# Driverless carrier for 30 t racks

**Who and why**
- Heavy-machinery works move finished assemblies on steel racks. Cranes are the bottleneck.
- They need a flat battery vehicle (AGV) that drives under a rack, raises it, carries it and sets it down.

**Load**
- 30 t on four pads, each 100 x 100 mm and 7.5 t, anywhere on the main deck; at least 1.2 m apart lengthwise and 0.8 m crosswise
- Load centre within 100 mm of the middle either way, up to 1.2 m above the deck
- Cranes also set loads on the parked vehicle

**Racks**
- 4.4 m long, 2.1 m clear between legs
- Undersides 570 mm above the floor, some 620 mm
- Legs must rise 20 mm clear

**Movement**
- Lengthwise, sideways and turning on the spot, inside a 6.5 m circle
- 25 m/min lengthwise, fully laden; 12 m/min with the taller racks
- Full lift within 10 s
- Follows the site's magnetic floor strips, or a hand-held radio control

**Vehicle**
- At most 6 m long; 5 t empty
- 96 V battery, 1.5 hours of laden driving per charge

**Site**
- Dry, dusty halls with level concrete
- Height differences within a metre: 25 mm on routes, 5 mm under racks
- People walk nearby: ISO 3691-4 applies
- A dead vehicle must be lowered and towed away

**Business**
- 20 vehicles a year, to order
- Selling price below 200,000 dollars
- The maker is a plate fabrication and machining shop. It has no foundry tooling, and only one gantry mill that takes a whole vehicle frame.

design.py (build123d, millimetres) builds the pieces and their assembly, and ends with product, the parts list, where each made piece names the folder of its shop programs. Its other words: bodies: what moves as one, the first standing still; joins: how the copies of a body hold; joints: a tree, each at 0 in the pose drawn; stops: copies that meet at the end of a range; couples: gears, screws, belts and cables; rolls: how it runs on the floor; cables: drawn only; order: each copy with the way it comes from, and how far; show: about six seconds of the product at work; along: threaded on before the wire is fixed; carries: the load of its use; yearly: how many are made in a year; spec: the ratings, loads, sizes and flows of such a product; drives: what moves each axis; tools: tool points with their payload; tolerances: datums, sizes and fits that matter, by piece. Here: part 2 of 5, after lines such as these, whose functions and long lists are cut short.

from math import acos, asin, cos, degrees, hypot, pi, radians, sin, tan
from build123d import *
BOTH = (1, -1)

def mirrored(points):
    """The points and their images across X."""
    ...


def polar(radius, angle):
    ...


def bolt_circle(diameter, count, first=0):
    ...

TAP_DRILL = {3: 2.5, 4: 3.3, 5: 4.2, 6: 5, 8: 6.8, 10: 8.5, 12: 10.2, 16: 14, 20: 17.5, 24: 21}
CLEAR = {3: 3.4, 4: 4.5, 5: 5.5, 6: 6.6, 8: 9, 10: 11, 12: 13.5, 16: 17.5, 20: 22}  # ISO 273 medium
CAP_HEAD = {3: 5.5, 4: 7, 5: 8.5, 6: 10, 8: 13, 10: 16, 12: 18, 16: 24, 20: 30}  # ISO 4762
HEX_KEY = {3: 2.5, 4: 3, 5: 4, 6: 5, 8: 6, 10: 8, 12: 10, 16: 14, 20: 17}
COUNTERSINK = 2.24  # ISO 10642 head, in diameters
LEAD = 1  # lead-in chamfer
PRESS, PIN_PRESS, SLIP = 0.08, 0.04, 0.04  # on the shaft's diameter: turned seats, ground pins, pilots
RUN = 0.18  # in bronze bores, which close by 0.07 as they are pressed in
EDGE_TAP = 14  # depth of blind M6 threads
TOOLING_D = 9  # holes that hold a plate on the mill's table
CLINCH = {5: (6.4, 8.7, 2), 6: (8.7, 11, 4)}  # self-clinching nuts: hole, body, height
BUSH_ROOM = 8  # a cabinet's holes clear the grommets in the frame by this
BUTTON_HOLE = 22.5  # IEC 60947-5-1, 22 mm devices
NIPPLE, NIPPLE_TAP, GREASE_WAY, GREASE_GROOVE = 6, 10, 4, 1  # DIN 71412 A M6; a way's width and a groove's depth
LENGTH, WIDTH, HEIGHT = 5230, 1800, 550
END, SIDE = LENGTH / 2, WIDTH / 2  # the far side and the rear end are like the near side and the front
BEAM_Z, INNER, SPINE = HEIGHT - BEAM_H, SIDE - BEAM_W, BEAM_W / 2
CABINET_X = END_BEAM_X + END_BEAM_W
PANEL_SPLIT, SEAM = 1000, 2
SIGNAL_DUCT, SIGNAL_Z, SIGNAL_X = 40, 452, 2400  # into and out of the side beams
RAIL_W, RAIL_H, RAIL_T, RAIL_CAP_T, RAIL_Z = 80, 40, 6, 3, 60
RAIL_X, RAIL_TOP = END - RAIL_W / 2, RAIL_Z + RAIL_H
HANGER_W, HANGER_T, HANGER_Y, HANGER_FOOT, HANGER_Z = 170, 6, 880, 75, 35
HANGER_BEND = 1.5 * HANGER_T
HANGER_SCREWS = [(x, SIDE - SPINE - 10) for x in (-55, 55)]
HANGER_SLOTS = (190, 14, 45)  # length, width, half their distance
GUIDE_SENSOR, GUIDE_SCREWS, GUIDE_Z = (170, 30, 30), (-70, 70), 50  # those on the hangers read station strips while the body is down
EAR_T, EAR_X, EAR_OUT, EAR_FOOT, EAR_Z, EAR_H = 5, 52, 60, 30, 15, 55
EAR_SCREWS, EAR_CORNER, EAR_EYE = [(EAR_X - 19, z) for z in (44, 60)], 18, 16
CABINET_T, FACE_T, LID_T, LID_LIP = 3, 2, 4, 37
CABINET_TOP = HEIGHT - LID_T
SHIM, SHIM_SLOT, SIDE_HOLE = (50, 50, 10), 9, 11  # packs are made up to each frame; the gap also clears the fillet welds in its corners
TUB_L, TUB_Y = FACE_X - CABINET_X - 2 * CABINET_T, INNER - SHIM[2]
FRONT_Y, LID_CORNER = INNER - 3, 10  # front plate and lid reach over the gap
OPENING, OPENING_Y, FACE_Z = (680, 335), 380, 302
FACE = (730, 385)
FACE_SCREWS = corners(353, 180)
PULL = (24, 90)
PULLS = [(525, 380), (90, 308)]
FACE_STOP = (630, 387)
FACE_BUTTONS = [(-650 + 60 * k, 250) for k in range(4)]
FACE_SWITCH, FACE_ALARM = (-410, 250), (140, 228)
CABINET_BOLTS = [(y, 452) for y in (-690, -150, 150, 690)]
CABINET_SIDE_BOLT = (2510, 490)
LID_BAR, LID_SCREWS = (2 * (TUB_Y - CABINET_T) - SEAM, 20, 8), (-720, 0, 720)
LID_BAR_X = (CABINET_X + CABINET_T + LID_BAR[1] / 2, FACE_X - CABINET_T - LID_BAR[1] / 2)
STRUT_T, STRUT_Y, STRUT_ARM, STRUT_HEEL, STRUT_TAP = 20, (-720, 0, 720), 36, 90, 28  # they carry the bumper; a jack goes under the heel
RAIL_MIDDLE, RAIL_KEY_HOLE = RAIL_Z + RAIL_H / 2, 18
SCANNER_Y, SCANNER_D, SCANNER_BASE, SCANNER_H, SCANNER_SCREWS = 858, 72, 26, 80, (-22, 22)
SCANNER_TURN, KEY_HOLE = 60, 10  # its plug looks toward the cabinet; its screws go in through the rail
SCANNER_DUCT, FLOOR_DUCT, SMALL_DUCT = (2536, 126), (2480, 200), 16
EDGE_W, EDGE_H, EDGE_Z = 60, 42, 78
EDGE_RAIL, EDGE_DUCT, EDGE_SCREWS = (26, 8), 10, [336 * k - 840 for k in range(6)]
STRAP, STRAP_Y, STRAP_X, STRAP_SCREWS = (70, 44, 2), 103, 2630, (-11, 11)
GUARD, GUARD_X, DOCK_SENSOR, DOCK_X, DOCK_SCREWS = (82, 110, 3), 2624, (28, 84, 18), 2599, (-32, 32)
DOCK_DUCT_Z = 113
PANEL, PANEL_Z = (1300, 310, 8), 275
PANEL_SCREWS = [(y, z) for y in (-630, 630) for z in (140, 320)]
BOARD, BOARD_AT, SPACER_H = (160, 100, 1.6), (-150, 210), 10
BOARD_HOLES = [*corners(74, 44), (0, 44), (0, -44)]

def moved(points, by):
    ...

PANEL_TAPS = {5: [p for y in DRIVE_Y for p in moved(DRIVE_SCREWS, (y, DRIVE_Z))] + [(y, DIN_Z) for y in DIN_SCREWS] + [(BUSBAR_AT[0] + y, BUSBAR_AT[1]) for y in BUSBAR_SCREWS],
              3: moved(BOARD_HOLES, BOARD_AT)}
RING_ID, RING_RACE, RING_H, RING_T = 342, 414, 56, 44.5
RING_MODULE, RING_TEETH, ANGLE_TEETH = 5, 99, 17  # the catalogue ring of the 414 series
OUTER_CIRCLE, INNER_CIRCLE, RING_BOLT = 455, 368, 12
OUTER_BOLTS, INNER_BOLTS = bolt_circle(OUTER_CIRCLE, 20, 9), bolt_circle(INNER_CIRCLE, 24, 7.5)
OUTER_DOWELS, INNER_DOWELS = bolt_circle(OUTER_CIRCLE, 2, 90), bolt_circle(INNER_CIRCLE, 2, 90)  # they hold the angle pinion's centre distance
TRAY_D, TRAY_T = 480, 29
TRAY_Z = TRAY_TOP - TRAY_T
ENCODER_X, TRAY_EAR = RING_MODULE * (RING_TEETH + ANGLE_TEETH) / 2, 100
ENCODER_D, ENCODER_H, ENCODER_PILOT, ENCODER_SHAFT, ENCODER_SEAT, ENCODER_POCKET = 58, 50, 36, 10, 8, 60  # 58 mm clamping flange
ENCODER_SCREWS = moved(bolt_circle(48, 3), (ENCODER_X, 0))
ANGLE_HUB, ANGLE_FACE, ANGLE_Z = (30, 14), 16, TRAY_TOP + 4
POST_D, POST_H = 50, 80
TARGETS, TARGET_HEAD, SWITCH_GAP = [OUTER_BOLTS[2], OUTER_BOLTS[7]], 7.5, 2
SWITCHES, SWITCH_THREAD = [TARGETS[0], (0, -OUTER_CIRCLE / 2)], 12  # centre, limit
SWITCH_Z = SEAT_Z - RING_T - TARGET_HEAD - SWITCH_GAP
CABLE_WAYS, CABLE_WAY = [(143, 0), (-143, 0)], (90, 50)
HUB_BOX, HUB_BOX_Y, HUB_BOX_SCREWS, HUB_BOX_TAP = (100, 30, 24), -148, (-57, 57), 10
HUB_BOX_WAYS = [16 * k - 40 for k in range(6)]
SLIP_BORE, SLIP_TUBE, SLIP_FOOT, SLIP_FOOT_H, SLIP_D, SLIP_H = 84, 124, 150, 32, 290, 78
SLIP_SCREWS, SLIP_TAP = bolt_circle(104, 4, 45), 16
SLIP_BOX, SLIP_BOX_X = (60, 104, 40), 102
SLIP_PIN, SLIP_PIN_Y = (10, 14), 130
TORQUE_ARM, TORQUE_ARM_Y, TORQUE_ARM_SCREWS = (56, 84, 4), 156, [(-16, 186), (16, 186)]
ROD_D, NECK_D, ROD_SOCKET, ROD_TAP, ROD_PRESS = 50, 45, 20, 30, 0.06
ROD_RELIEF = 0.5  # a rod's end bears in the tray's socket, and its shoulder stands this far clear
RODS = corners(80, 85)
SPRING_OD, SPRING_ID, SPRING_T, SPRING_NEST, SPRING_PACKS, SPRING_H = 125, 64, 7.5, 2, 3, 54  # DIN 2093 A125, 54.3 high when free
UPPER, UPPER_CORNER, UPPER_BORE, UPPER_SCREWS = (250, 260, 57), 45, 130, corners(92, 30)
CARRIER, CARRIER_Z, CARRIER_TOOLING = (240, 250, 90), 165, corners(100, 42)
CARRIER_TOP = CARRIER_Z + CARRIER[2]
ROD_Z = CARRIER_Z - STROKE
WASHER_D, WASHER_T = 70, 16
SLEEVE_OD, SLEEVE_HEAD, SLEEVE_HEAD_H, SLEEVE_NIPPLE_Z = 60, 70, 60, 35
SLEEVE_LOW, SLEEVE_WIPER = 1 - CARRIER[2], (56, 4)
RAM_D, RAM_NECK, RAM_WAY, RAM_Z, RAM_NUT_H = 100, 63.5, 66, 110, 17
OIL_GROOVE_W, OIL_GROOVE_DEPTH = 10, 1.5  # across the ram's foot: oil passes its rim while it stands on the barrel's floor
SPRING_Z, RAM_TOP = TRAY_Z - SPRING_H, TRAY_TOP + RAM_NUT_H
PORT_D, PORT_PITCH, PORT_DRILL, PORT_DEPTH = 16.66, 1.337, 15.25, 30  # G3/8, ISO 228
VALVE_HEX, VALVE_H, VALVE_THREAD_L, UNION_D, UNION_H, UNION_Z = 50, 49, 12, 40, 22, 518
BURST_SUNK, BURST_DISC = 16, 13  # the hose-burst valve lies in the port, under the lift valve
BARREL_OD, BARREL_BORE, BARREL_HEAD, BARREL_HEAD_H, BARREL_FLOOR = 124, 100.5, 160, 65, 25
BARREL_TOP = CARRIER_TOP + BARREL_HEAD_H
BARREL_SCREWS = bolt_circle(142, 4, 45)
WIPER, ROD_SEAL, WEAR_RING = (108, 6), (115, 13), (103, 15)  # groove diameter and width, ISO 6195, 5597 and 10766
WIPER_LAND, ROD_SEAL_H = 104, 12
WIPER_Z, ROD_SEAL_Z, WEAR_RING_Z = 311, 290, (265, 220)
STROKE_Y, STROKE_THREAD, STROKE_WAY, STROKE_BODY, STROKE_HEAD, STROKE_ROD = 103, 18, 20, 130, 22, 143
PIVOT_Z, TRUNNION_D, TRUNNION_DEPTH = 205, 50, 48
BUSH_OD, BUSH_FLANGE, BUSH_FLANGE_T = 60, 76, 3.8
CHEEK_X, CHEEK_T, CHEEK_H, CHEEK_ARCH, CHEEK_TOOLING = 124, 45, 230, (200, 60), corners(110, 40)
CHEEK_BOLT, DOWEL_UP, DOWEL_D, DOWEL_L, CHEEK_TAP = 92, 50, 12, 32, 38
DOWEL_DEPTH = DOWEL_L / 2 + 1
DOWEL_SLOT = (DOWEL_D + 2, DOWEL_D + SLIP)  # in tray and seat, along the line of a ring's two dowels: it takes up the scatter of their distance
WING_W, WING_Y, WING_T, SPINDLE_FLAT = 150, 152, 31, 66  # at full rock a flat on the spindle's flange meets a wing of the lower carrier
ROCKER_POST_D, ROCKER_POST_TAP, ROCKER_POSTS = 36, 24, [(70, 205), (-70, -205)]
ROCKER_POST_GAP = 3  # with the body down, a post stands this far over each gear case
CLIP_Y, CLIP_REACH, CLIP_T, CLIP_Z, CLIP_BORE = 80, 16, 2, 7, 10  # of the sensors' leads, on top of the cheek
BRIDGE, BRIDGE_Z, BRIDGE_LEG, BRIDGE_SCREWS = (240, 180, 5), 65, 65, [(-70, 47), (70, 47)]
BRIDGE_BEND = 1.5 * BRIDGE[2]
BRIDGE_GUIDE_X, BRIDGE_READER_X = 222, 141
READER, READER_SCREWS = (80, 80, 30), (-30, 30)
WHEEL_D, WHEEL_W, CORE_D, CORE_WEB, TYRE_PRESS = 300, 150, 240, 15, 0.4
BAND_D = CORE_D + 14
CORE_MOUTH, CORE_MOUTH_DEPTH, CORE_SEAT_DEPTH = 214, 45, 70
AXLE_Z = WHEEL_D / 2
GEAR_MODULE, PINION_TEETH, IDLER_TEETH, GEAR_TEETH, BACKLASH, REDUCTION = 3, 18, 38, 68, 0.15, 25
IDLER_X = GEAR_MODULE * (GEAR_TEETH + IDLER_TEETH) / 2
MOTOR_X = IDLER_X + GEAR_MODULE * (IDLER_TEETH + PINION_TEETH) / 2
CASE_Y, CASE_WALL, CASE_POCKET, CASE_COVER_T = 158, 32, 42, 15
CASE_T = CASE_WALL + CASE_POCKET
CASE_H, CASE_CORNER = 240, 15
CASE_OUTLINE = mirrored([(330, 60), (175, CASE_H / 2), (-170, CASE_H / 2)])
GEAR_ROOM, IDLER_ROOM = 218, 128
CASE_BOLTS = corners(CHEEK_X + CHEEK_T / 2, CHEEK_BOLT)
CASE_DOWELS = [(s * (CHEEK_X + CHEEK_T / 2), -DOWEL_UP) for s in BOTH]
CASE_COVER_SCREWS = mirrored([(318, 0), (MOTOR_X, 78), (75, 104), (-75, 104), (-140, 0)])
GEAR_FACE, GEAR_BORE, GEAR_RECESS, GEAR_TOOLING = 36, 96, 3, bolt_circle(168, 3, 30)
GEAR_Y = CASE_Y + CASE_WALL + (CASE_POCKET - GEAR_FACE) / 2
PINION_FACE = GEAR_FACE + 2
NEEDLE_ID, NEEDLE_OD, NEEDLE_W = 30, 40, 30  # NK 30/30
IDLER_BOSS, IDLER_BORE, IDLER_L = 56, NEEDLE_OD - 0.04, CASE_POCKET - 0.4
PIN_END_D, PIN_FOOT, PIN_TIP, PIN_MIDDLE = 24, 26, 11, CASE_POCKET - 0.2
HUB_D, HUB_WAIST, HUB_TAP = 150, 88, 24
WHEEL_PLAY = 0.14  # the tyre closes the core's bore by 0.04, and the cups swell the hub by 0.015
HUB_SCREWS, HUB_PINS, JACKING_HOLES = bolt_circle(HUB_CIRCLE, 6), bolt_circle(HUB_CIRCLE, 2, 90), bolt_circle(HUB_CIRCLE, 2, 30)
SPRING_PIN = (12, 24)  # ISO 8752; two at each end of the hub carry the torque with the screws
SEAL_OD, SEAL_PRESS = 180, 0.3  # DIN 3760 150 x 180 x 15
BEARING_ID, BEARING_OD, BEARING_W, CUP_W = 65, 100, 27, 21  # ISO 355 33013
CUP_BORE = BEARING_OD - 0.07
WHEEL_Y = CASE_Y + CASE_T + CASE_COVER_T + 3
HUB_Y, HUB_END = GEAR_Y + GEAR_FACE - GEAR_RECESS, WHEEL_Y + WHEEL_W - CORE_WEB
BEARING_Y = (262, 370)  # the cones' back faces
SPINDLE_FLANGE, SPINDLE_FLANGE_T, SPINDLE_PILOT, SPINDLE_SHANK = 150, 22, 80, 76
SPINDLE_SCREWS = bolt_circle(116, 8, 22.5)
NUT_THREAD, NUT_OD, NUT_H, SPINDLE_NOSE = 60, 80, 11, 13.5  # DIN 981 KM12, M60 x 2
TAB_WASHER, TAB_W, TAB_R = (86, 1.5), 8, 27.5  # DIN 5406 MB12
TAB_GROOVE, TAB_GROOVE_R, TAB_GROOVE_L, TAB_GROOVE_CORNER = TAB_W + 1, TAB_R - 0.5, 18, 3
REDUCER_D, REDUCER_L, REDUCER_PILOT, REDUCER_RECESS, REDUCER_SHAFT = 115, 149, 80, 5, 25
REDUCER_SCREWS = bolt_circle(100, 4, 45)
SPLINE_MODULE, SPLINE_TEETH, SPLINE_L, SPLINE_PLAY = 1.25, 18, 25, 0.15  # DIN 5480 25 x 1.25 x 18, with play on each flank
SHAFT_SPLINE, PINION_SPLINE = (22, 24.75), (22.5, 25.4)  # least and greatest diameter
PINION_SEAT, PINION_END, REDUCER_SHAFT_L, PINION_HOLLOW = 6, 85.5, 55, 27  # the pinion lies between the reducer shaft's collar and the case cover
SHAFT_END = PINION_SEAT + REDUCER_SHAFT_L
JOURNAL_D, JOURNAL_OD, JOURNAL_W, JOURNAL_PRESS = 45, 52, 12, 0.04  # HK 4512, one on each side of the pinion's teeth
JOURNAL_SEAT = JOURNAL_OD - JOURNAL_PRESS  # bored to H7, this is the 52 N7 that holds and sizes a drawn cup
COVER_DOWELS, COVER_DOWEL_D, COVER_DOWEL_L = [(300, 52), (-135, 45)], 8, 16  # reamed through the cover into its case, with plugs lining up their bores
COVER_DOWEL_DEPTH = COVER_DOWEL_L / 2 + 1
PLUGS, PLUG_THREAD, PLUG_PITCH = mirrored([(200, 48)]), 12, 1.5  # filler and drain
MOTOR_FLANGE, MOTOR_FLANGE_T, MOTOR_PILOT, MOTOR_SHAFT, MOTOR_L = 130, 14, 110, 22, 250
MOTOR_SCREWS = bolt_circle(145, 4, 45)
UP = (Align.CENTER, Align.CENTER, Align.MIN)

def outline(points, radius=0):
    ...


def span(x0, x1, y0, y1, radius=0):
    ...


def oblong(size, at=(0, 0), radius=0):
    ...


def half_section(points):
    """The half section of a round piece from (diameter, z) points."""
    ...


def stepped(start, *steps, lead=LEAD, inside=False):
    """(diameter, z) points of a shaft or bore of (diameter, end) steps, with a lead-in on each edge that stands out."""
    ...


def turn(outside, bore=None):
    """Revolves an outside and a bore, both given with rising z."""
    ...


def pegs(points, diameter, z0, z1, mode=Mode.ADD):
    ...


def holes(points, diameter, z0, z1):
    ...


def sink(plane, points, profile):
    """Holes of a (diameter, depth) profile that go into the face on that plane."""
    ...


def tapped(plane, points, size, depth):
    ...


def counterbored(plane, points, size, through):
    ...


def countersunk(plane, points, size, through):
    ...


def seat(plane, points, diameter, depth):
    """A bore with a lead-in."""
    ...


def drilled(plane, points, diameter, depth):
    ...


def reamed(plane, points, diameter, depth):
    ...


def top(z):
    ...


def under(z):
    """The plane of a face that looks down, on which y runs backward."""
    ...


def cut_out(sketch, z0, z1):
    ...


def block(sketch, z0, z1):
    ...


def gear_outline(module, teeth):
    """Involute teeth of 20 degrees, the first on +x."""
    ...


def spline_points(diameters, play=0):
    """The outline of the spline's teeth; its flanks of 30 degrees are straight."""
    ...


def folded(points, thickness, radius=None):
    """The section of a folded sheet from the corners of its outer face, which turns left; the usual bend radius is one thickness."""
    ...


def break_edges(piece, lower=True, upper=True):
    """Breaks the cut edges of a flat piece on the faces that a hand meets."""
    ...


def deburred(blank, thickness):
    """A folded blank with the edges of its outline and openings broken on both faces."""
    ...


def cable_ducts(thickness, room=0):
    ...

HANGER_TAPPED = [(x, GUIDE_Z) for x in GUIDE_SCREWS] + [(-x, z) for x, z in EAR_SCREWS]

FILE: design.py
def hanger_blank():
    """Its outer face lies on z = 0, and its foot folds toward +z under the side beam."""
    length, width, apart = HANGER_SLOTS
    with BuildPart() as piece:
        extrude(Plane.YZ * folded([(HANGER_Z, 0), (BEAM_Z, 0), (BEAM_Z, HANGER_FOOT)], HANGER_T, HANGER_BEND), HANGER_W / 2, both=True)
        with BuildSketch():
            with Locations(*((s * apart, BEAM_Z - 40 - length / 2) for s in BOTH)):
                SlotOverall(length, width, rotation=90)
        extrude(amount=HANGER_T, mode=Mode.SUBTRACT)
        holes(HANGER_TAPPED, 5, 0, HANGER_T)
        sink(Plane((0, BEAM_Z, 0), x_dir=(1, 0, 0), z_dir=(0, 1, 0)), [(x, y - HANGER_Y) for x, y in HANGER_SCREWS], [(CLEAR[8], 0), (CLEAR[8], HANGER_T)])
    return piece.part


def make_hanger():
    return deburred(hanger_blank(), HANGER_T)


def make_guard_ear():
    """It meets a kerb before the side guide sensor does. Its foot lies on z = 0."""
    high = EAR_Z + EAR_H
    with BuildPart() as piece:
        extrude(Plane.XZ.offset(-EAR_Z) * folded([(EAR_X - EAR_FOOT, 0), (EAR_X, 0), (EAR_X, EAR_OUT)], EAR_T), EAR_H, dir=(0, 1, 0))
        for y, way in ((EAR_Z, 1), (high, -1)):
            extrude(Plane.YZ * outline([(y, EAR_OUT - EAR_CORNER), (y, EAR_OUT), (y + way * EAR_CORNER, EAR_OUT)]), EAR_X, dir=(1, 0, 0), mode=Mode.SUBTRACT)
        sink(Plane.YZ.offset(EAR_X), [(EAR_Z + EAR_H / 2, EAR_OUT - EAR_CORNER)], [(EAR_EYE, 0), (EAR_EYE, EAR_T)])
        holes(EAR_SCREWS, CLEAR[5], 0, EAR_T)
    return piece.part


# ---------------------------------------------------------------- Cabinets and bumpers
def make_cabinet_tub():
    """Its floor lies on z = 0 and its back edge on x = 0."""
    x0, height = CABINET_X + CABINET_T, CABINET_TOP - RAIL_TOP
    with BuildPart() as piece:
        extrude(Plane.YZ * folded([(-TUB_Y, height), (-TUB_Y, 0), (TUB_Y, 0), (TUB_Y, height)], CABINET_T), TUB_L, dir=(1, 0, 0))
        holes(moved([FLOOR_DUCT], (-x0, 0)), SMALL_DUCT, 0, CABINET_T)
        for (x, z), d in ((CABINET_SIDE_BOLT, SIDE_HOLE), ((SIGNAL_X, SIGNAL_Z), SIGNAL_DUCT + BUSH_ROOM), (SCANNER_DUCT, SMALL_DUCT)):
            sink(Plane.XZ.offset(TUB_Y), [(x - x0, z - RAIL_TOP)], [(d, 0), (d, 2 * TUB_Y)])
    return piece.part


def make_cabinet_back():
    with BuildPart() as piece:
        block(span(-TUB_Y, TUB_Y, RAIL_TOP, CABINET_TOP), 0, CABINET_T)
        break_edges(piece)
        cable_ducts(CABINET_T, BUSH_ROOM)
        holes(CABINET_BOLTS, CLEAR[8], 0, CABINET_T)
        holes(PANEL_SCREWS, CLINCH[6][0], 0, CABINET_T)
    return piece.part


FACE_NUTS = [p for s in BOTH for p in moved(FACE_SCREWS, (s * OPENING_Y, FACE_Z))]


def make_cabinet_front():
    with BuildPart() as piece:
        block(span(-FRONT_Y, FRONT_Y, RAIL_TOP, CABINET_TOP), 0, CABINET_T)
        for s in BOTH:
            cut_out(oblong(OPENING, (s * OPENING_Y, FACE_Z), 15), 0, CABINET_T)
        break_edges(piece)
        holes(FACE_NUTS, CLINCH[5][0], 0, CABINET_T)
        holes([(0, DOCK_DUCT_Z)], EDGE_DUCT, 0, CABINET_T)
    return piece.part


def make_lid_bar():
    with BuildPart() as piece:
        Box(*LID_BAR, align=UP)
        holes([(y, 0) for y in LID_SCREWS], 4, 0, LID_BAR[2])
    return piece.part


LID_HOLES = [(x - END, y) for x in LID_BAR_X for y in LID_SCREWS]


def cabinet_lid_blank():
    """Its top lies on z = 0 and its lip on x = 0; its rear corners clear the frame's fillet welds."""
    rear = CABINET_X + SEAM / 2 - END
    with BuildPart() as piece:
        extrude(Plane.XZ * folded([(0, -LID_LIP), (0, 0), (rear, 0)], LID_T), FRONT_Y, both=True)
        chamfer(piece.edges().filter_by(Axis.Z).group_by(Axis.X)[0], LID_CORNER)
        countersunk(top(0), LID_HOLES, 4, LID_T)
    return piece.part


def make_cabinet_lid():
    return deburred(cabinet_lid_blank(), LID_T)


def face_panel(side, devices):
    with BuildPart() as piece:
        block(oblong(FACE, (side * OPENING_Y, FACE_Z), 4), 0, FACE_T)
        break_edges(piece)
        holes(moved(FACE_SCREWS, (side * OPENING_Y, FACE_Z)), CLEAR[5], 0, FACE_T)
        holes([(side * FACE_STOP[0], FACE_STOP[1]), *devices], BUTTON_HOLE, 0, FACE_T)
        for y, z in PULLS:
            cut_out(oblong(PULL, (side * y, z), 2), 0, FACE_T)
    return piece.part


def make_button_panel():
    return face_panel(-1, [*FACE_BUTTONS, FACE_SWITCH])


def make_alarm_panel():
    return face_panel(1, [FACE_ALARM])


def make_drive_plate():
    """It carries the controls, and spreads the servo drives' heat into the cabinet wall and the frame."""
    with BuildPart() as piece:
        block(oblong(PANEL, (0, PANEL_Z), 8), 0, PANEL[2])
        holes(PANEL_SCREWS, CLEAR[6], 0, PANEL[2])
        for size, points in PANEL_TAPS.items():
            holes(points, size, 0, PANEL[2])
    return piece.part


def make_brake_board():
    with BuildPart() as piece:
        Box(*BOARD, align=UP)
        holes(BOARD_HOLES, 3.2, 0, BOARD[2])
    return piece.part


RAIL_L = WIDTH - 2 * RAIL_CAP_T
RAIL_TOP_TAPS = [(DOCK_X - RAIL_X, y) for y in (*DOCK_SCREWS, *(s * STRAP_Y + y for s in BOTH for y in STRAP_SCREWS))]
SCANNER_HOLES = [p for s in BOTH for p in moved([polar(r, 90 + s * SCANNER_TURN) for r in SCANNER_SCREWS], (0, s * SCANNER_Y))]


def make_bumper_rail():
    """Hollow section along y, about its own axis."""
    with BuildPart() as piece:
        with BuildSketch(Plane.XZ):
            RectangleRounded(RAIL_W, RAIL_H, 1.5 * RAIL_T)
            RectangleRounded(RAIL_W - 2 * RAIL_T, RAIL_H - 2 * RAIL_T, 0.5 * RAIL_T, mode=Mode.SUBTRACT)
        extrude(amount=RAIL_L / 2, both=True)
        holes(RAIL_TOP_TAPS, 5, RAIL_H / 2 - RAIL_T, RAIL_H / 2)
        sink(Plane.YZ.offset(RAIL_W / 2), [(y, 0) for y in STRUT_Y], [(RAIL_KEY_HOLE, 0), (RAIL_KEY_HOLE, RAIL_T), (CLEAR[10], RAIL_T), (CLEAR[10], RAIL_W)])
        holes(SCANNER_HOLES, CLEAR[5], 0, RAIL_H / 2)
        holes(SCANNER_HOLES, KEY_HOLE, -RAIL_H / 2, 0)
        sink(Plane.YZ.offset(RAIL_W / 2), [(y, EDGE_Z - RAIL_Z - RAIL_H / 2) for y in EDGE_SCREWS], [(5, 0), (5, RAIL_T)])
        sink(Plane.YZ.offset(RAIL_W / 2), [(FLOOR_DUCT[1], EDGE_Z - RAIL_Z - RAIL_H / 2)], [(EDGE_DUCT, 0), (EDGE_DUCT, RAIL_W)])
    return piece.part


def make_rail_cap():
    with BuildPart() as piece:
        block(oblong((RAIL_W, RAIL_H), radius=1.5 * RAIL_T), 0, RAIL_CAP_T)
    return piece.part


def make_edge_strap():
    with BuildPart() as piece:
        block(oblong((STRAP[0] + 12, STRAP[1]), (-6, 0), 4), 0, STRAP[2])
        holes([(DOCK_X - STRAP_X, y) for y in STRAP_SCREWS], CLEAR[5], 0, STRAP[2])
        cut_out(oblong((36, 10), (5, 0), 4), 0, STRAP[2])
    return piece.part


def make_sensor_guard():
    with BuildPart() as piece:
        block(oblong(GUARD, radius=6), 0, GUARD[2])
        holes([(DOCK_X - GUARD_X, y) for y in DOCK_SCREWS], CLEAR[5], 0, GUARD[2])
    return piece.part


# ---------------------------------------------------------------- Swivel
HUB_BOX_TAPS = mirrored([(x, HUB_BOX_Y) for x in HUB_BOX_SCREWS])


def tray_outline():
    with BuildSketch(mode=Mode.PRIVATE) as sketch:
        Circle(TRAY_D / 2)
        SlotCenterPoint((ENCODER_X / 2, 0), (ENCODER_X, 0), TRAY_EAR)
    return sketch.sketch


def cable_way(room=0):
    with BuildSketch(mode=Mode.PRIVATE) as sketch:
        SlotOverall(*(size + room for size in CABLE_WAY), rotation=90)
    return sketch.sketch


def make_tray():
    with BuildPart() as piece:
        block(tray_outline(), 0, TRAY_T)
        holes([(0, 0)], RAM_WAY, 0, TRAY_T)
        holes([(0, STROKE_Y)], STROKE_THREAD, 0, TRAY_T)
        for at in CABLE_WAYS:
            cut_out(Pos(*at) * cable_way(), 0, TRAY_T)
        holes(INNER_BOLTS, CLEAR[RING_BOLT], 0, TRAY_T)
        reamed(top(TRAY_T), INNER_DOWELS[:1], DOWEL_D, DOWEL_DEPTH)
        with BuildSketch(top(TRAY_T)), Locations(INNER_DOWELS[1]):
            SlotOverall(*DOWEL_SLOT, rotation=90)
        extrude(amount=-DOWEL_DEPTH, mode=Mode.SUBTRACT)
        counterbored(top(TRAY_T), UPPER_SCREWS, 16, TRAY_T)
        counterbored(top(TRAY_T), ROCKER_POSTS, 12, TRAY_T)
        holes(RODS, CLEAR[16], 0, TRAY_T)
        seat(under(0), RODS, NECK_D, ROD_SOCKET)
        holes([(ENCODER_X, 0)], ENCODER_POCKET, 0, TRAY_T - ENCODER_SEAT)
        holes([(ENCODER_X, 0)], ENCODER_PILOT, 0, TRAY_T)
        holes(ENCODER_SCREWS, CLEAR[4], 0, TRAY_T)
        holes(SWITCHES, SWITCH_THREAD, 0, TRAY_T)
        tapped(under(0), HUB_BOX_TAPS, 4, HUB_BOX_TAP)
        tapped(top(TRAY_T), SLIP_SCREWS, 6, SLIP_TAP)
    return piece.part


def make_angle_pinion():
    hub_d, hub_h = ANGLE_HUB
    with BuildPart() as piece:
        Cylinder(hub_d / 2, hub_h, align=UP)
        block(gear_outline(RING_MODULE, ANGLE_TEETH), hub_h, hub_h + ANGLE_FACE)
        holes([(0, 0)], ENCODER_SHAFT, 0, hub_h + ANGLE_FACE)
        sink(Plane.YZ.offset(hub_d / 2), [(0, hub_h / 2)], [(5, 0), (5, hub_d / 2)])
    return piece.part


def make_torque_arm():
    """Its slot holds the slip ring's stator against turning, and no more."""
    with BuildPart() as piece:
        block(oblong(TORQUE_ARM, (0, TORQUE_ARM_Y), 8), 0, TORQUE_ARM[2])
        holes(TORQUE_ARM_SCREWS, CLEAR[6], 0, TORQUE_ARM[2])
        with BuildSketch(), Locations((0, SLIP_PIN_Y)):
            SlotOverall(SLIP_PIN[0] + 6, SLIP_PIN[0] + 0.6, rotation=90)
        extrude(amount=TORQUE_ARM[2], mode=Mode.SUBTRACT)
    return piece.part


def make_stop_post():
    with BuildPart() as piece:
        turn(stepped(-POST_H, (POST_D, 0)))
        tapped(top(0), [(0, 0)], 20, ROD_TAP)
    return piece.part


# ---------------------------------------------------------------- Lift
ROD_L, ROD_BORE = TRAY_Z - ROD_Z, ROD_D - RUN - ROD_PRESS
RAM_L, RAM_END, RAM_THREAD_L = SPRING_Z - RAM_Z, RAM_TOP - RAM_Z, RAM_NUT_H + 3
THREAD_RELIEF = (NUT_THREAD - 3, 3)
BARREL_GROOVES = sorted([(WIPER_Z, *WIPER), (ROD_SEAL_Z, *ROD_SEAL), *((z, *WEAR_RING) for z in WEAR_RING_Z)])
SCREW_DEPTH = 18  # of the M8 holes in the lower carrier and the gear case's rim


def make_guide_rod():
    with BuildPart() as piece:
        turn(stepped(0, (ROD_D - RUN, ROD_L - ROD_RELIEF), (NECK_D - SLIP, ROD_L + ROD_SOCKET)))
        tapped(under(0), [(0, 0)], 16, ROD_TAP)
        tapped(top(ROD_L + ROD_SOCKET), [(0, 0)], 16, ROD_TAP)
    return piece.part


def make_stop_washer():
    with BuildPart() as piece:
        Cylinder(WASHER_D / 2, WASHER_T, align=UP)
        holes([(0, 0)], CLEAR[16], 0, WASHER_T)
    return piece.part


def make_guide_sleeve():
    """A nipple in its head feeds a groove, and a wiper at each end keeps the grease in."""
    wiper_d, wiper_w = SLEEVE_WIPER
    with BuildPart() as piece:
        turn(stepped(SLEEVE_LOW, (SLEEVE_OD + PRESS, 0), (SLEEVE_HEAD, SLEEVE_HEAD_H), lead=0.5),
             stepped(SLEEVE_LOW, (wiper_d, SLEEVE_LOW + wiper_w), (ROD_D, SLEEVE_HEAD_H - wiper_w), (wiper_d, SLEEVE_HEAD_H), lead=0.5, inside=True))
        holes([(0, 0)], ROD_D + 2 * GREASE_GROOVE, SLEEVE_NIPPLE_Z - GREASE_WAY, SLEEVE_NIPPLE_Z + GREASE_WAY)
        sink(Plane.YZ.offset(SLEEVE_HEAD / 2), [(0, SLEEVE_NIPPLE_Z)], [(NIPPLE, 0), (NIPPLE, SLEEVE_HEAD / 2)])
    return piece.part


def upper_outline():
    with BuildSketch(mode=Mode.PRIVATE) as sketch:
        RectangleRounded(UPPER[0], UPPER[1], UPPER_CORNER)
        with Locations(*CABLE_WAYS):
            add(cable_way(6), mode=Mode.SUBTRACT)
        Circle(UPPER_BORE / 2, mode=Mode.SUBTRACT)
    return sketch.sketch


def make_upper_carrier():
    """Screwed under the tray. The rods are pressed through it and go on into the tray, 77 deep in all, and so take the braking moment."""
    with BuildPart() as piece:
        block(upper_outline(), 0, UPPER[2])
        seat(under(0), RODS, ROD_BORE, UPPER[2])
        holes(UPPER_SCREWS, 16, 0, UPPER[2])
        holes([(0, STROKE_Y)], STROKE_WAY, 0, UPPER[2])
    return piece.part


def make_ram():
    """Its shoulder carries the tray on the disc springs, which its neck guides; a nut above the tray keeps them in place."""
    relief_d, relief_w = THREAD_RELIEF
    nose = RAM_END - RAM_THREAD_L
    with BuildPart() as piece:
        turn([(RAM_D - 3, 0), (RAM_D - SLIP, 5), *stepped(5, (RAM_D - SLIP, RAM_L), (RAM_NECK, nose - relief_w))[2:],
              (relief_d, nose - relief_w), (relief_d, nose), (NUT_THREAD, nose), *stepped(nose, (NUT_THREAD, RAM_END))[2:]],
             [(RAM_D - 20, 0), (RAM_D - 24, 2), (PORT_DRILL, 2), (PORT_DRILL, RAM_END - PORT_DEPTH), (PORT_D, RAM_END - PORT_DEPTH), (PORT_D, RAM_END)])
        cut_out(oblong((RAM_D, OIL_GROOVE_W)), 0, OIL_GROOVE_DEPTH)
    return piece.part


def make_barrel():
    """z = 0 under its head."""
    floor_z = RAM_Z - CARRIER_TOP
    with BuildPart() as piece:
        turn(stepped(floor_z - BARREL_FLOOR, (BARREL_OD - RUN, 0), (BARREL_HEAD, BARREL_HEAD_H)))
        holes([(0, 0)], BARREL_BORE, floor_z, BARREL_HEAD_H)
        seat(top(BARREL_HEAD_H), [(0, 0)], WIPER_LAND, BARREL_TOP - WIPER_Z)
        for z, d, width in BARREL_GROOVES:
            holes([(0, 0)], d, z - CARRIER_TOP, z - CARRIER_TOP + width)
        counterbored(top(BARREL_HEAD_H), BARREL_SCREWS, 8, BARREL_HEAD_H)
    return piece.part


def carrier_outline():
    return oblong(CARRIER, radius=CARRIER[0] / 2 - RODS[0][0])


def make_lower_carrier():
    face = top(CARRIER[2])
    with BuildPart() as piece:
        block(carrier_outline(), 0, CARRIER[2])
        block(oblong((WING_W, 2 * WING_Y)), CARRIER[2] - WING_T, CARRIER[2])
        seat(face, [(0, 0)], BARREL_OD, CARRIER[2])
        seat(face, RODS, SLEEVE_OD, CARRIER[2])
        tapped(face, BARREL_SCREWS, 8, SCREW_DEPTH)
        tapped(face, [(0, STROKE_Y)], 6, EDGE_TAP)
        holes(CARRIER_TOOLING, TOOLING_D, 0, CARRIER[2])
        for s in BOTH:
            seat(Plane((s * CARRIER[0] / 2, 0, PIVOT_Z - CARRIER_Z), z_dir=(s, 0, 0)), [(0, 0)], TRUNNION_D, TRUNNION_DEPTH)
    return piece.part


# ---------------------------------------------------------------- Rocker
TRUNNION_OUT = CHEEK_X + CHEEK_T - CARRIER[0] / 2
BRIDGE_TAPS = moved(BRIDGE_SCREWS, (0, BRIDGE_Z - AXLE_Z))
SENSOR_TAPS = [(BRIDGE_GUIDE_X, y) for y in GUIDE_SCREWS] + [(BRIDGE_READER_X, y) for y in READER_SCREWS]

ROCKER_POST_L = TRAY_Z - AXLE_Z - CASE_H / 2 - ROCKER_POST_GAP
BUSH_GROOVE = (CHEEK_T / 2 - GREASE_WAY, 2 * GREASE_WAY)  # z and width
NIPPLE_DEPTH = CHEEK_H / 2 + AXLE_Z - PIVOT_Z - BUSH_OD / 2 + 2


def make_rocker_post():
    """It hangs under the tray. A load set down on one side beam leans the body onto it, and so onto the outer wheels, 1510 apart."""
    with BuildPart() as piece:
        turn(stepped(-ROCKER_POST_L, (ROCKER_POST_D, 0)))
        tapped(top(0), [(0, 0)], 12, ROCKER_POST_TAP)
    return piece.part


def make_trunnion():
    with BuildPart() as piece:
        turn(stepped(-TRUNNION_DEPTH, (TRUNNION_D + PRESS, 0), (TRUNNION_D - RUN, TRUNNION_OUT), lead=1.5))
    return piece.part


def make_pivot_bush():
    """Grease from the cheek's nipple goes round its outer groove, and through a hole into its inner one."""
    low, high = BUSH_GROOVE[0], sum(BUSH_GROOVE)
    with BuildPart() as piece:
        turn(stepped(-BUSH_FLANGE_T, (BUSH_FLANGE, 0), (BUSH_OD + PRESS, CHEEK_T - 1), lead=0.5),
             stepped(-BUSH_FLANGE_T, (TRUNNION_D, CHEEK_T - 1), inside=True))
        revolve(Plane.XZ * span(BUSH_OD / 2 - GREASE_GROOVE, BUSH_OD, low, high), Axis.Z, mode=Mode.SUBTRACT)
        holes([(0, 0)], TRUNNION_D + 2 * GREASE_GROOVE, low, high)
        sink(Plane.YZ.offset(BUSH_OD / 2), [(0, CHEEK_T / 2)], [(GREASE_WAY, 0), (GREASE_WAY, BUSH_OD / 2)])
    return piece.part


def cheek_outline(stock=0):
    """x along the axle, y up from it."""
    x, y, (wide, high) = CASE_Y + stock, CHEEK_H / 2, CHEEK_ARCH
    return outline([(x, -y), (x, y), (-x, y), (-x, -y), (-wide / 2, -y), (high - wide / 2, high - y), (wide / 2 - high, high - y), (wide / 2, -y)])


def make_cheek():
    with BuildPart() as piece:
        block(cheek_outline(), 0, CHEEK_T)
        seat(under(0), [(0, AXLE_Z - PIVOT_Z)], BUSH_OD, CHEEK_T)
        holes(CHEEK_TOOLING, TOOLING_D, 0, CHEEK_T)
        tapped(top(CHEEK_T), BRIDGE_TAPS, 6, EDGE_TAP)
        crown = Plane((0, CHEEK_H / 2, CHEEK_T / 2), x_dir=(1, 0, 0), z_dir=(0, 1, 0))
        tapped(crown, [(CLIP_Y, 0)], 6, EDGE_TAP)
        sink(crown, [(0, 0)], [(NIPPLE, 0), (NIPPLE, NIPPLE_TAP), (TAP_DRILL[NIPPLE], NIPPLE_TAP), (TAP_DRILL[NIPPLE], NIPPLE_DEPTH)])
        for s in BOTH:
            end = Plane((s * CASE_Y, 0, CHEEK_T / 2), x_dir=(0, 1, 0), z_dir=(s, 0, 0))
            tapped(end, [(-CHEEK_BOLT, 0), (CHEEK_BOLT, 0)], 20, CHEEK_TAP)
            reamed(end, [(DOWEL_UP, 0)], DOWEL_D, DOWEL_DEPTH)
    return piece.part


def make_sensor_bridge():
    """Aluminium; it reaches out under the motor, so that neither steel nor magnets lie near the guide sensor. Its leg stands on x = 0."""
    length, width, thick = BRIDGE
    with BuildPart() as piece:
        extrude(Plane.XZ * folded([(0, BRIDGE_LEG), (0, 0), (length, 0)], thick, BRIDGE_BEND), width / 2, both=True)
        sink(Plane.YZ.offset(thick), BRIDGE_SCREWS, [(CLEAR[6], 0), (CLEAR[6], thick)])
        holes(SENSOR_TAPS, 5, 0, thick)
    return piece.part


# ---------------------------------------------------------------- Wheel drive
REDUCER_HOLES = moved(REDUCER_SCREWS, (MOTOR_X, 0))
HUB_L, SEAL_TRACK = HUB_END - HUB_Y, WHEEL_Y - HUB_Y - 1
CUP_SEATS = (BEARING_Y[0] + BEARING_W - HUB_Y, BEARING_Y[1] - BEARING_W - HUB_Y)
SPINDLE_END = BEARING_Y[1] - CASE_Y + SPINDLE_NOSE
PINION_TEETH_Z = GEAR_Y - CASE_Y - (PINION_FACE - GEAR_FACE) / 2


def case_outline():
    return outline(CASE_OUTLINE, CASE_CORNER)


def gear_room():
    with BuildSketch(mode=Mode.PRIVATE) as sketch:
        Circle(GEAR_ROOM / 2)
        SlotCenterPoint(((IDLER_X + MOTOR_X) / 2, 0), (MOTOR_X, 0), IDLER_ROOM)
    return sketch.sketch


def make_gear_case():
    back = under(0)
    with BuildPart() as piece:
        block(case_outline(), 0, CASE_T)
        cut_out(gear_room(), CASE_WALL, CASE_T)
        seat(back, [(0, 0)], SPINDLE_PILOT, CASE_WALL)
        holes(SPINDLE_SCREWS, 12, 0, CASE_WALL)
        seat(back, [(MOTOR_X, 0)], REDUCER_PILOT, REDUCER_RECESS)
        seat(top(CASE_WALL), [(MOTOR_X, 0)], JOURNAL_SEAT, CASE_WALL)
        counterbored(top(CASE_WALL), REDUCER_HOLES, 10, CASE_WALL)
        holes([(IDLER_X, 0)], PIN_END_D, 0, CASE_WALL)
        holes(CASE_BOLTS, CLEAR[20], 0, CASE_T)
        reamed(back, [(x, -y) for x, y in CASE_DOWELS], DOWEL_D, DOWEL_DEPTH)
        drilled(top(CASE_T), COVER_DOWELS, COVER_DOWEL_D, COVER_DOWEL_DEPTH)
        tapped(top(CASE_T), CASE_COVER_SCREWS, 8, SCREW_DEPTH)
    return piece.part


def make_case_cover():
    """Bedded in flange sealant over the greased gears; it clears the case bolts' heads, and so comes off alone."""
    with BuildPart() as piece:
        block(case_outline(), 0, CASE_COVER_T)
        seat(under(0), [(0, 0)], SEAL_OD, CASE_COVER_T)
        seat(under(0), [(IDLER_X, 0)], PIN_END_D, PIN_TIP + 1)
        seat(under(0), [(MOTOR_X, 0)], JOURNAL_SEAT, JOURNAL_W)
        holes(COVER_DOWELS, COVER_DOWEL_D, 0, CASE_COVER_T)
        holes(PLUGS, PLUG_THREAD, 0, CASE_COVER_T)
        holes(CASE_BOLTS, CAP_HEAD[20] + 2, 0, CASE_COVER_T)
        countersunk(top(CASE_COVER_T), CASE_COVER_SCREWS, 8, CASE_COVER_T)
    return piece.part


def make_spindle():
    """z = 0 on the gear case's back."""
    shoulder, nose = BEARING_Y[0] - CASE_Y, BEARING_Y[1] - CASE_Y - 2
    relief_d, relief_w = THREAD_RELIEF
    with BuildPart() as piece:
        turn(stepped(-SPINDLE_FLANGE_T, (SPINDLE_FLANGE, 0), (SPINDLE_PILOT - SLIP, CASE_WALL), (SPINDLE_SHANK, shoulder), (BEARING_ID, nose - relief_w))
             + [(relief_d, nose - relief_w), (relief_d, nose), (NUT_THREAD, nose), *stepped(nose, (NUT_THREAD, SPINDLE_END))[2:]])
        cut_out(span(-SPINDLE_FLANGE, SPINDLE_FLANGE, -SPINDLE_FLANGE, -SPINDLE_FLAT), -SPINDLE_FLANGE_T, 0)
        groove = oblong((TAB_GROOVE, 2 * TAB_GROOVE_L), (0, SPINDLE_END), TAB_GROOVE_CORNER)
        extrude(Plane.YZ.offset(TAB_GROOVE_R) * groove, NUT_THREAD / 2, dir=(1, 0, 0), mode=Mode.SUBTRACT)
        counterbored(under(-SPINDLE_FLANGE_T), SPINDLE_SCREWS, 12, SPINDLE_FLANGE_T)
    return piece.part


def make_hub():
    pin_d, pin_l = SPRING_PIN
    with BuildPart() as piece:
        turn(stepped(0, (HUB_D - SLIP, SEAL_TRACK), (HUB_D - WHEEL_PLAY, HUB_L)),
             stepped(0, (CUP_BORE, CUP_SEATS[0]), (HUB_WAIST, CUP_SEATS[1]), (CUP_BORE, HUB_L), inside=True))
        tapped(under(0), HUB_SCREWS, 12, HUB_TAP)
        tapped(top(HUB_L), HUB_SCREWS, 12, HUB_TAP)
        for end in (under(0), top(HUB_L)):
            drilled(end, HUB_PINS, pin_d, pin_l / 2)
    return piece.part


def make_wheel_gear():
    with BuildPart() as piece:
        block(gear_outline(GEAR_MODULE, GEAR_TEETH), 0, GEAR_FACE)
        holes([(0, 0)], GEAR_BORE, 0, GEAR_FACE)
        seat(top(GEAR_FACE), [(0, 0)], HUB_D, GEAR_RECESS)
        counterbored(under(0), HUB_SCREWS, 12, GEAR_FACE)
        holes(HUB_PINS, SPRING_PIN[0], 0, GEAR_FACE)
        holes(GEAR_TOOLING, TOOLING_D, 0, GEAR_FACE)
    return piece.part


def make_idler():
    with BuildPart() as piece:
        block(gear_outline(GEAR_MODULE, IDLER_TEETH), -GEAR_FACE / 2, GEAR_FACE / 2)
        Cylinder(IDLER_BOSS / 2, IDLER_L)
        seat(top(IDLER_L / 2), [(0, 0)], IDLER_BORE, IDLER_L)
    return piece.part


def make_idler_pin():
    """z = 0 on the gear case's floor; the needles run on its middle."""
    with BuildPart() as piece:
        turn(stepped(-PIN_FOOT, (PIN_END_D + PIN_PRESS, 0), (NEEDLE_ID - SLIP, PIN_MIDDLE), (PIN_END_D - SLIP, CASE_POCKET + PIN_TIP), lead=0.8))
    return piece.part


def make_pinion():
    """z = 0 on the gear case's back. Its journals run in case and cover; it floats on the end of the reducer's splined shaft, which carries torque alone."""
    with BuildPart() as piece:
        turn(stepped(PINION_SEAT, (JOURNAL_D - SLIP / 2, PINION_END)),
             stepped(PINION_SEAT, (PINION_HOLLOW, SHAFT_END - SPLINE_L), (PINION_SPLINE[0], SHAFT_END), (PINION_HOLLOW, PINION_END), inside=True))
        block(gear_outline(GEAR_MODULE, PINION_TEETH) - Face(Wire.make_circle(PINION_HOLLOW / 2 + LEAD)), PINION_TEETH_Z, PINION_TEETH_Z + PINION_FACE)
        cut_out(outline(spline_points(PINION_SPLINE, SPLINE_PLAY)), PINION_SEAT, PINION_END)
    return piece.part


def make_wheel_core():
    """Its web closes the hub's end; two of its screws, turned into the jacking holes, draw it off."""
    web = WHEEL_W - CORE_WEB
    with BuildPart() as piece:
        turn(stepped(0, (CORE_D + TYRE_PRESS, WHEEL_W), lead=2))
        sink(under(0), [(0, 0)], [(CORE_MOUTH, 0), (CORE_MOUTH, CORE_MOUTH_DEPTH), (HUB_D, CORE_SEAT_DEPTH), (HUB_D, web)])
        holes(HUB_SCREWS, CLEAR[12], web, WHEEL_W)
        holes(HUB_PINS, SPRING_PIN[0], web, WHEEL_W)
        holes(JACKING_HOLES, 12, web, WHEEL_W)
    return piece.part


# ---------------------------------------------------------------- Bought: fasteners
def socket(across, z0, z1):
    cut_out(outline(bolt_circle(across / cos(pi / 6), 6)), z0, z1)


def hexagon(across):
    return outline(bolt_circle(across / cos(pi / 6), 6))


def shank(d, length):
    return [(d - 1, -length), (d, 0.5 - length)]


def cap_screw(d, length):
    with BuildPart() as piece:
        turn([*shank(d, length), (d, 0), (CAP_HEAD[d], 0), (CAP_HEAD[d], 0.9 * d), (CAP_HEAD[d] - 0.2 * d, d)])
        socket(HEX_KEY[d], 0.45 * d, d)
    return piece.part


def button_screw(d, length):
    head, high = {4: 7.6, 5: 9.5, 6: 10.5}[d], 0.55 * d
    with BuildPart() as piece:
        turn([*shank(d, length), (d, 0), (head, 0), (head, 0.15 * high), (0.9 * head, 0.4 * high), (0.5 * head, high)])
        socket(0.62 * d, 0.3 * high, high)
    return piece.part


def sunk_screw(d, length):
    with BuildPart() as piece:
        turn([*shank(d, length), (d, -0.62 * d), (COUNTERSINK * d, 0)])
        socket(0.62 * d, -0.44 * d, 0)
    return piece.part


def make_target_bolt():
    with BuildPart() as piece:
        turn([*shank(RING_BOLT, 16), (RING_BOLT, 0)])
        block(hexagon(18), 0, TARGET_HEAD)
    return piece.part


def set_screw(d, length):
    with BuildPart() as piece:
        turn([*shank(d, length), (d, 0)])
        socket(d / 2, -min(0.6 * d, length / 2), 0)
    return piece.part


def make_grease_nipple():
    with BuildPart() as piece:
        turn([*shank(NIPPLE, 5.5), (NIPPLE, 0), (NIPPLE, 3), (4.5, 4.5), (4.5, 6), (6.5, 7.5), (4, 10)])
        block(hexagon(7), 0, 3)
    return piece.part


def dowel(d, length):
    with BuildPart() as piece:
        turn(stepped(0, (d, length), lead=d / 10))
    return piece.part


def make_spring_pin():
    d, length = SPRING_PIN
    with BuildPart() as piece:
        turn(stepped(0, (d + 0.06, length), lead=0.6), [(d - 5, 0), (d - 5, length)])
        cut_out(span(0, d, -0.5, 0.5), 0, length)
    return piece.part


def clinch_nut(d):
    hole, body, high = CLINCH[d]
    with BuildPart() as piece:
        turn(stepped(-0.9, (hole, 0), (body, high), lead=0), [(d, -0.9), (d, high)])
    return piece.part


def make_shim_pack():
    """Its slot looks toward -y."""
    with BuildPart() as piece:
        block(oblong(SHIM, radius=4), 0, SHIM[2])
        cut_out(span(-SHIM_SLOT / 2, SHIM_SLOT / 2, -SHIM[1], SHIM_SLOT, SHIM_SLOT / 2 - 0.5), 0, SHIM[2])
    return piece.part


def make_spacer():
    with BuildPart() as piece:
        block(hexagon(5.5), 0, SPACER_H)
        pegs([(0, 0)], 3, -6, 0)
        holes([(0, 0)], 3, SPACER_H - 7, SPACER_H)
    return piece.part


def ring(inside, outside, width):
    with BuildPart() as piece:
        turn([(outside, 0), (outside, width)], [(inside, 0), (inside, width)])
    return piece.part


# ---------------------------------------------------------------- Bought: in the wheel modules
def race(play):
    """The ball track between the slewing ring's halves, about its middle."""
    return [(RING_RACE + play, -10), (RING_RACE + play + 20, 0), (RING_RACE + play, 10)]


def make_ring_outer():
    """z = 0 on the tray."""
    low = RING_H - RING_T
    with BuildPart() as piece:
        block(gear_outline(RING_MODULE, RING_TEETH), low, RING_H)
        revolve(half_section([(0, 0), (RING_RACE + 0.1, 0), *moved(race(0.1), (0, RING_H / 2)), (RING_RACE + 0.1, RING_H), (0, RING_H)]), Axis.Z,
                mode=Mode.SUBTRACT)
        holes(OUTER_BOLTS, RING_BOLT, low, RING_H)
        holes(OUTER_DOWELS, DOWEL_D, RING_H - DOWEL_L / 2, RING_H)
    return piece.part


def make_ring_inner():
    with BuildPart() as piece:
        turn([(RING_RACE, 0), *moved(race(0), (0, RING_H / 2)), (RING_RACE, RING_T)], [(RING_ID, 0), (RING_ID, RING_T)])
        holes(INNER_BOLTS, RING_BOLT, 0, RING_T)
        holes(INNER_DOWELS, DOWEL_D, 0, DOWEL_L / 2)
    return piece.part


def make_slip_ring_rotor():
    """z = 0 on the tray. Flying leads leave its foot, and plug into the motors and the sensor boxes."""
    with BuildPart() as piece:
        turn(stepped(0, (SLIP_FOOT, SLIP_FOOT_H), (SLIP_TUBE, 52), (SLIP_D - 30, 60), (SLIP_TUBE, SLIP_H)), stepped(0, (SLIP_BORE, SLIP_H), inside=True))
        holes(SLIP_SCREWS, CLEAR[6], 0, SLIP_H)
    return piece.part


def make_slip_ring_stator():
    """Its terminal box opens upward, and its glands look toward +x."""
    low, (pin_d, pin_h) = SLIP_FOOT_H + 2, SLIP_PIN
    with BuildPart() as piece:
        turn(stepped(low, (SLIP_D, SLIP_H), lead=2), stepped(low, (SLIP_TUBE + 0.1, 51.95), (SLIP_D - 28, 60.05), (SLIP_TUBE + 0.1, SLIP_H), lead=0))
        block(oblong(SLIP_BOX, (SLIP_BOX_X, 0), 6), SLIP_H, SLIP_H + SLIP_BOX[2])
        pegs(mirrored([(0, SLIP_PIN_Y)]), pin_d, SLIP_H, SLIP_H + pin_h)
    return piece.part


def make_angle_encoder():
    """z = 0 on its flange."""
    with BuildPart() as piece:
        turn(stepped(-ENCODER_H, (ENCODER_D, 0), (ENCODER_PILOT - SLIP, 10)))
        holes([(0, 0)], ENCODER_SHAFT + 0.06, -30, 10)
        holes([(0, 0)], 30, -30, -20)
        holes(moved(ENCODER_SCREWS, (-ENCODER_X, 0)), 4, -10, 0)
        add(Solid.make_cylinder(7, 18, Plane((4 - ENCODER_D / 2, 0, 10 - ENCODER_H), z_dir=(-1, 0, 0))))  # M12 plug
    return piece.part


def make_encoder_shaft():
    with BuildPart() as piece:
        turn(stepped(-29.95, (29, -20.05), (ENCODER_SHAFT, 30), lead=0.5))
    return piece.part


def make_proximity_switch():
    """z = 0 on its sensing face."""
    with BuildPart() as piece:
        turn(stepped(-52, (9, -42), (12, 0), lead=0.5))
        block(hexagon(17), TRAY_Z - SWITCH_Z - 4, TRAY_Z - SWITCH_Z)
    return piece.part


def make_sensor_box():
    with BuildPart() as piece:
        block(oblong(HUB_BOX, radius=3), 0, HUB_BOX[2])
        block(oblong((HUB_BOX[0] + 26, 16), radius=3), 0, 4)
        pegs([(x, 0) for x in HUB_BOX_WAYS], 12, HUB_BOX[2], HUB_BOX[2] + 10)  # M12 sockets
        holes([(x, 0) for x in HUB_BOX_SCREWS], CLEAR[4], 0, 4)
    return piece.part


def make_disc_springs():
    """Packs of nested discs; the first stands on its inner edge."""
    pitch, thick = SPRING_H / SPRING_PACKS, SPRING_NEST * SPRING_T
    with BuildPart() as piece:
        for k in range(SPRING_PACKS):
            wide, narrow = (pitch - thick, 0)[::(1, -1)[k % 2]]
            section = [(SPRING_OD, wide), (SPRING_OD - 3, wide), (SPRING_ID + 3, narrow), (SPRING_ID, narrow)]
            revolve(half_section([(d, k * pitch + h) for d, h in section] + [(d, k * pitch + h + thick) for d, h in reversed(section)]), Axis.Z)
    return piece.part


def make_wiper():
    """Its lip stands out through the barrel's land."""
    d, width = WIPER
    with BuildPart() as piece:
        revolve(half_section([(RAM_D + 1, 0), (d, 0), (d, width), (WIPER_LAND - 0.6, width), (RAM_D + 1, width + 3), (RAM_D - 0.8, width + 3),
                              (RAM_D + 1, width - 2)]), Axis.Z)
    return piece.part


def make_sleeve_wiper():
    """Its lip looks toward +z."""
    d, width = SLEEVE_WIPER
    with BuildPart() as piece:
        revolve(half_section([(ROD_D + 1, 0), (d + 0.06, 0), (d + 0.06, width), (d - 2, width), (d - 2, 1.5), (ROD_D + 1, width), (ROD_D - 0.6, width)]), Axis.Z)
    return piece.part


def make_rod_seal():
    d, width = ROD_SEAL[0], ROD_SEAL_H
    with BuildPart() as piece:
        revolve(half_section([(RAM_D - 1.2, 0), (RAM_D + 4, 0), (RAM_D + 7.5, 6), (d - 4, 0), (d + 1.2, 0), (d, width), (RAM_D, width)]), Axis.Z)
    return piece.part


def make_wear_ring():
    d, width = WEAR_RING
    with BuildPart() as piece:
        add(ring(RAM_D, d, width))
        cut_out(span(0, d, -2, 2), 0, width)
    return piece.part


def make_lift_valve():
    """z = 0 on the ram's end: a load-holding seat valve with its coil and a pressure transducer, under a rotary union for the hose."""
    union = UNION_Z - RAM_TOP
    with BuildPart() as piece:
        turn(stepped(-VALVE_THREAD_L, (PORT_D, 0), (24, union - UNION_H / 2), (UNION_D, union + UNION_H / 2), lead=0.5))
        block(hexagon(VALVE_HEX), 0, VALVE_H)
        holes([(0, 0)], 9, -VALVE_THREAD_L, union + 4)
    return piece.part


def make_burst_valve():
    """z = 0 on its top. Oil that rushes out of the ram draws its disc onto its four holes; pressure from the pump opens it again."""
    with BuildPart() as piece:
        turn(stepped(-VALVE_THREAD_L - 3, (BURST_DISC, -VALVE_THREAD_L - 1), (3, -VALVE_THREAD_L), (PORT_D, 0), lead=0.3))
        holes(bolt_circle(8.5, 4), 3.5, -VALVE_THREAD_L, 0)
    return piece.part


def make_stroke_sensor():
    """z = 0 on the tray."""
    with BuildPart() as piece:
        turn(stepped(-STROKE_BODY, (16, -18), (STROKE_THREAD, 0), (20, STROKE_HEAD), lead=0.5))
        block(hexagon(24), 0, 8)
        holes([(0, 0)], 6.1, -STROKE_BODY, 0)
    return piece.part


def make_stroke_rod():
    with BuildPart() as piece:
        turn(stepped(-12, (6, STROKE_ROD), lead=0.5))
        block(hexagon(10), 0, 5)
    return piece.part


def make_bearing_cone():
    """With its rollers; z = 0 on its back face."""
    with BuildPart() as piece:
        turn([(79, 0), (79, 3), (93.9, BEARING_W - CUP_W), (84.7, BEARING_W - 1.5), (74, BEARING_W - 3), (74, BEARING_W)],
             stepped(0, (BEARING_ID, BEARING_W), inside=True))
    return piece.part


def make_bearing_cup():
    with BuildPart() as piece:
        turn(stepped(BEARING_W - CUP_W, (BEARING_OD, BEARING_W)), [(94, BEARING_W - CUP_W), (84.8, BEARING_W - 1.5), (84.8, BEARING_W)])
    return piece.part


def locknut(height):
    with BuildPart() as piece:
        turn([(73, 0), (NUT_OD, 3), (NUT_OD, height)], [(NUT_THREAD, 0), (NUT_THREAD, height)])
        with PolarLocations(NUT_OD / 2, 4):
            Box(6, 7, height, align=UP, mode=Mode.SUBTRACT)
    return piece.part


def make_tab_washer():
    """Its inner tab lies in the spindle's groove; one of the outer tabs is bent into a slot of the nut once the bearings are set."""
    d, thick = TAB_WASHER
    with BuildPart() as piece:
        add(ring(NUT_THREAD + 0.2, 73, thick))
        block(span(TAB_R, NUT_THREAD / 2 + 2, -TAB_W / 2, TAB_W / 2), 0, thick)
        with PolarLocations(d / 2 - 4, 16, 360 / 17, 360 * 16 / 17):
            Box(8, 6, thick, align=UP)
        extrude(Plane.XZ * folded([(d / 2 - 8, 0), (NUT_OD / 2, 0), (NUT_OD / 2, 6)], thick, 0.5), 3, both=True)
    return piece.part


def make_hub_seal():
    w = CASE_COVER_T
    with BuildPart() as piece:
        revolve(half_section([(SEAL_OD + SEAL_PRESS, 0), (SEAL_OD + SEAL_PRESS, w - 1), (SEAL_OD - 1, w), (HUB_D + 2, w), (HUB_D + 2, 8), (HUB_D - 0.6, 4),
                              (HUB_D + 3, 2), (HUB_D + 8, 2), (HUB_D + 8, w - 3), (SEAL_OD - 6, w - 3), (SEAL_OD - 6, 0)]), Axis.Z)
    return piece.part


def make_tyre():
    with BuildPart() as piece:
        turn([(BAND_D + 4, 0), (WHEEL_D - 6, 4), (WHEEL_D, 8), (WHEEL_D, WHEEL_W - 8), (WHEEL_D - 6, WHEEL_W - 4), (BAND_D + 4, WHEEL_W)],
             [(BAND_D, 0), (BAND_D, WHEEL_W)])
    return piece.part


def make_tyre_band():
    # Sold with a bore of 240, and pressed on with 0.4 of interference; drawn as the core stretches it, 0.09 tight
    return ring(CORE_D + TYRE_PRESS - 0.09, BAND_D, WHEEL_W)


CLAMP_AT = (17.5, -8, 20 - REDUCER_L)  # the screw of the input hub


def make_reducer():
    """z = 0 on its output face."""
    with BuildPart() as piece:
        turn(stepped(34 - REDUCER_L, (REDUCER_D, 0), (REDUCER_PILOT - SLIP, 4)))
        block(oblong((MOTOR_FLANGE, MOTOR_FLANGE), radius=10), -REDUCER_L, 34 - REDUCER_L)
        for d, z0, z1 in ((35.1, -30, 4), (96, -85, -30), (44.1, -REDUCER_L, -85), (MOTOR_PILOT, -REDUCER_L, 6 - REDUCER_L), (70, -REDUCER_L, 32 - REDUCER_L),
                          (70, -112, -100)):
            holes([(0, 0)], d, z0, z1)
        sink(Plane.XZ.offset(MOTOR_FLANGE / 2), [CLAMP_AT[::2]], [(14, 0), (14, MOTOR_FLANGE / 2)])  # for the key
        holes(REDUCER_SCREWS, 10, -20, 0)
        holes(MOTOR_SCREWS, 8, -REDUCER_L, 20 - REDUCER_L)
    return piece.part


def make_reducer_output():
    with BuildPart() as piece:
        turn(stepped(-84.95, (94, -30.05), (35, PINION_SEAT), (SHAFT_SPLINE[1], SHAFT_END - SPLINE_L - 5), lead=0.5))
        block(outline(spline_points(SHAFT_SPLINE)), SHAFT_END - SPLINE_L - 5, SHAFT_END)
        holes([(0, 0)], 20.2, -85, -44)
    return piece.part


def make_reducer_input():
    with BuildPart() as piece:
        turn(stepped(10 - REDUCER_L, (54, 30 - REDUCER_L), (44, -111.95), (68, -100.05), (44, -86), (20, -45), lead=0.5))
        holes([(0, 0)], MOTOR_SHAFT, -REDUCER_L, 52 - REDUCER_L)
        cut_out(span(0, 30, -1, 1), -REDUCER_L, 30 - REDUCER_L)
        sink(Plane.XZ.offset(30), [CLAMP_AT[::2]], [(11, 0), (11, 30 + CLAMP_AT[1]), (CLEAR[6], 30 + CLAMP_AT[1]), (CLEAR[6], 30), (6, 30), (6, 60)])
    return piece.part
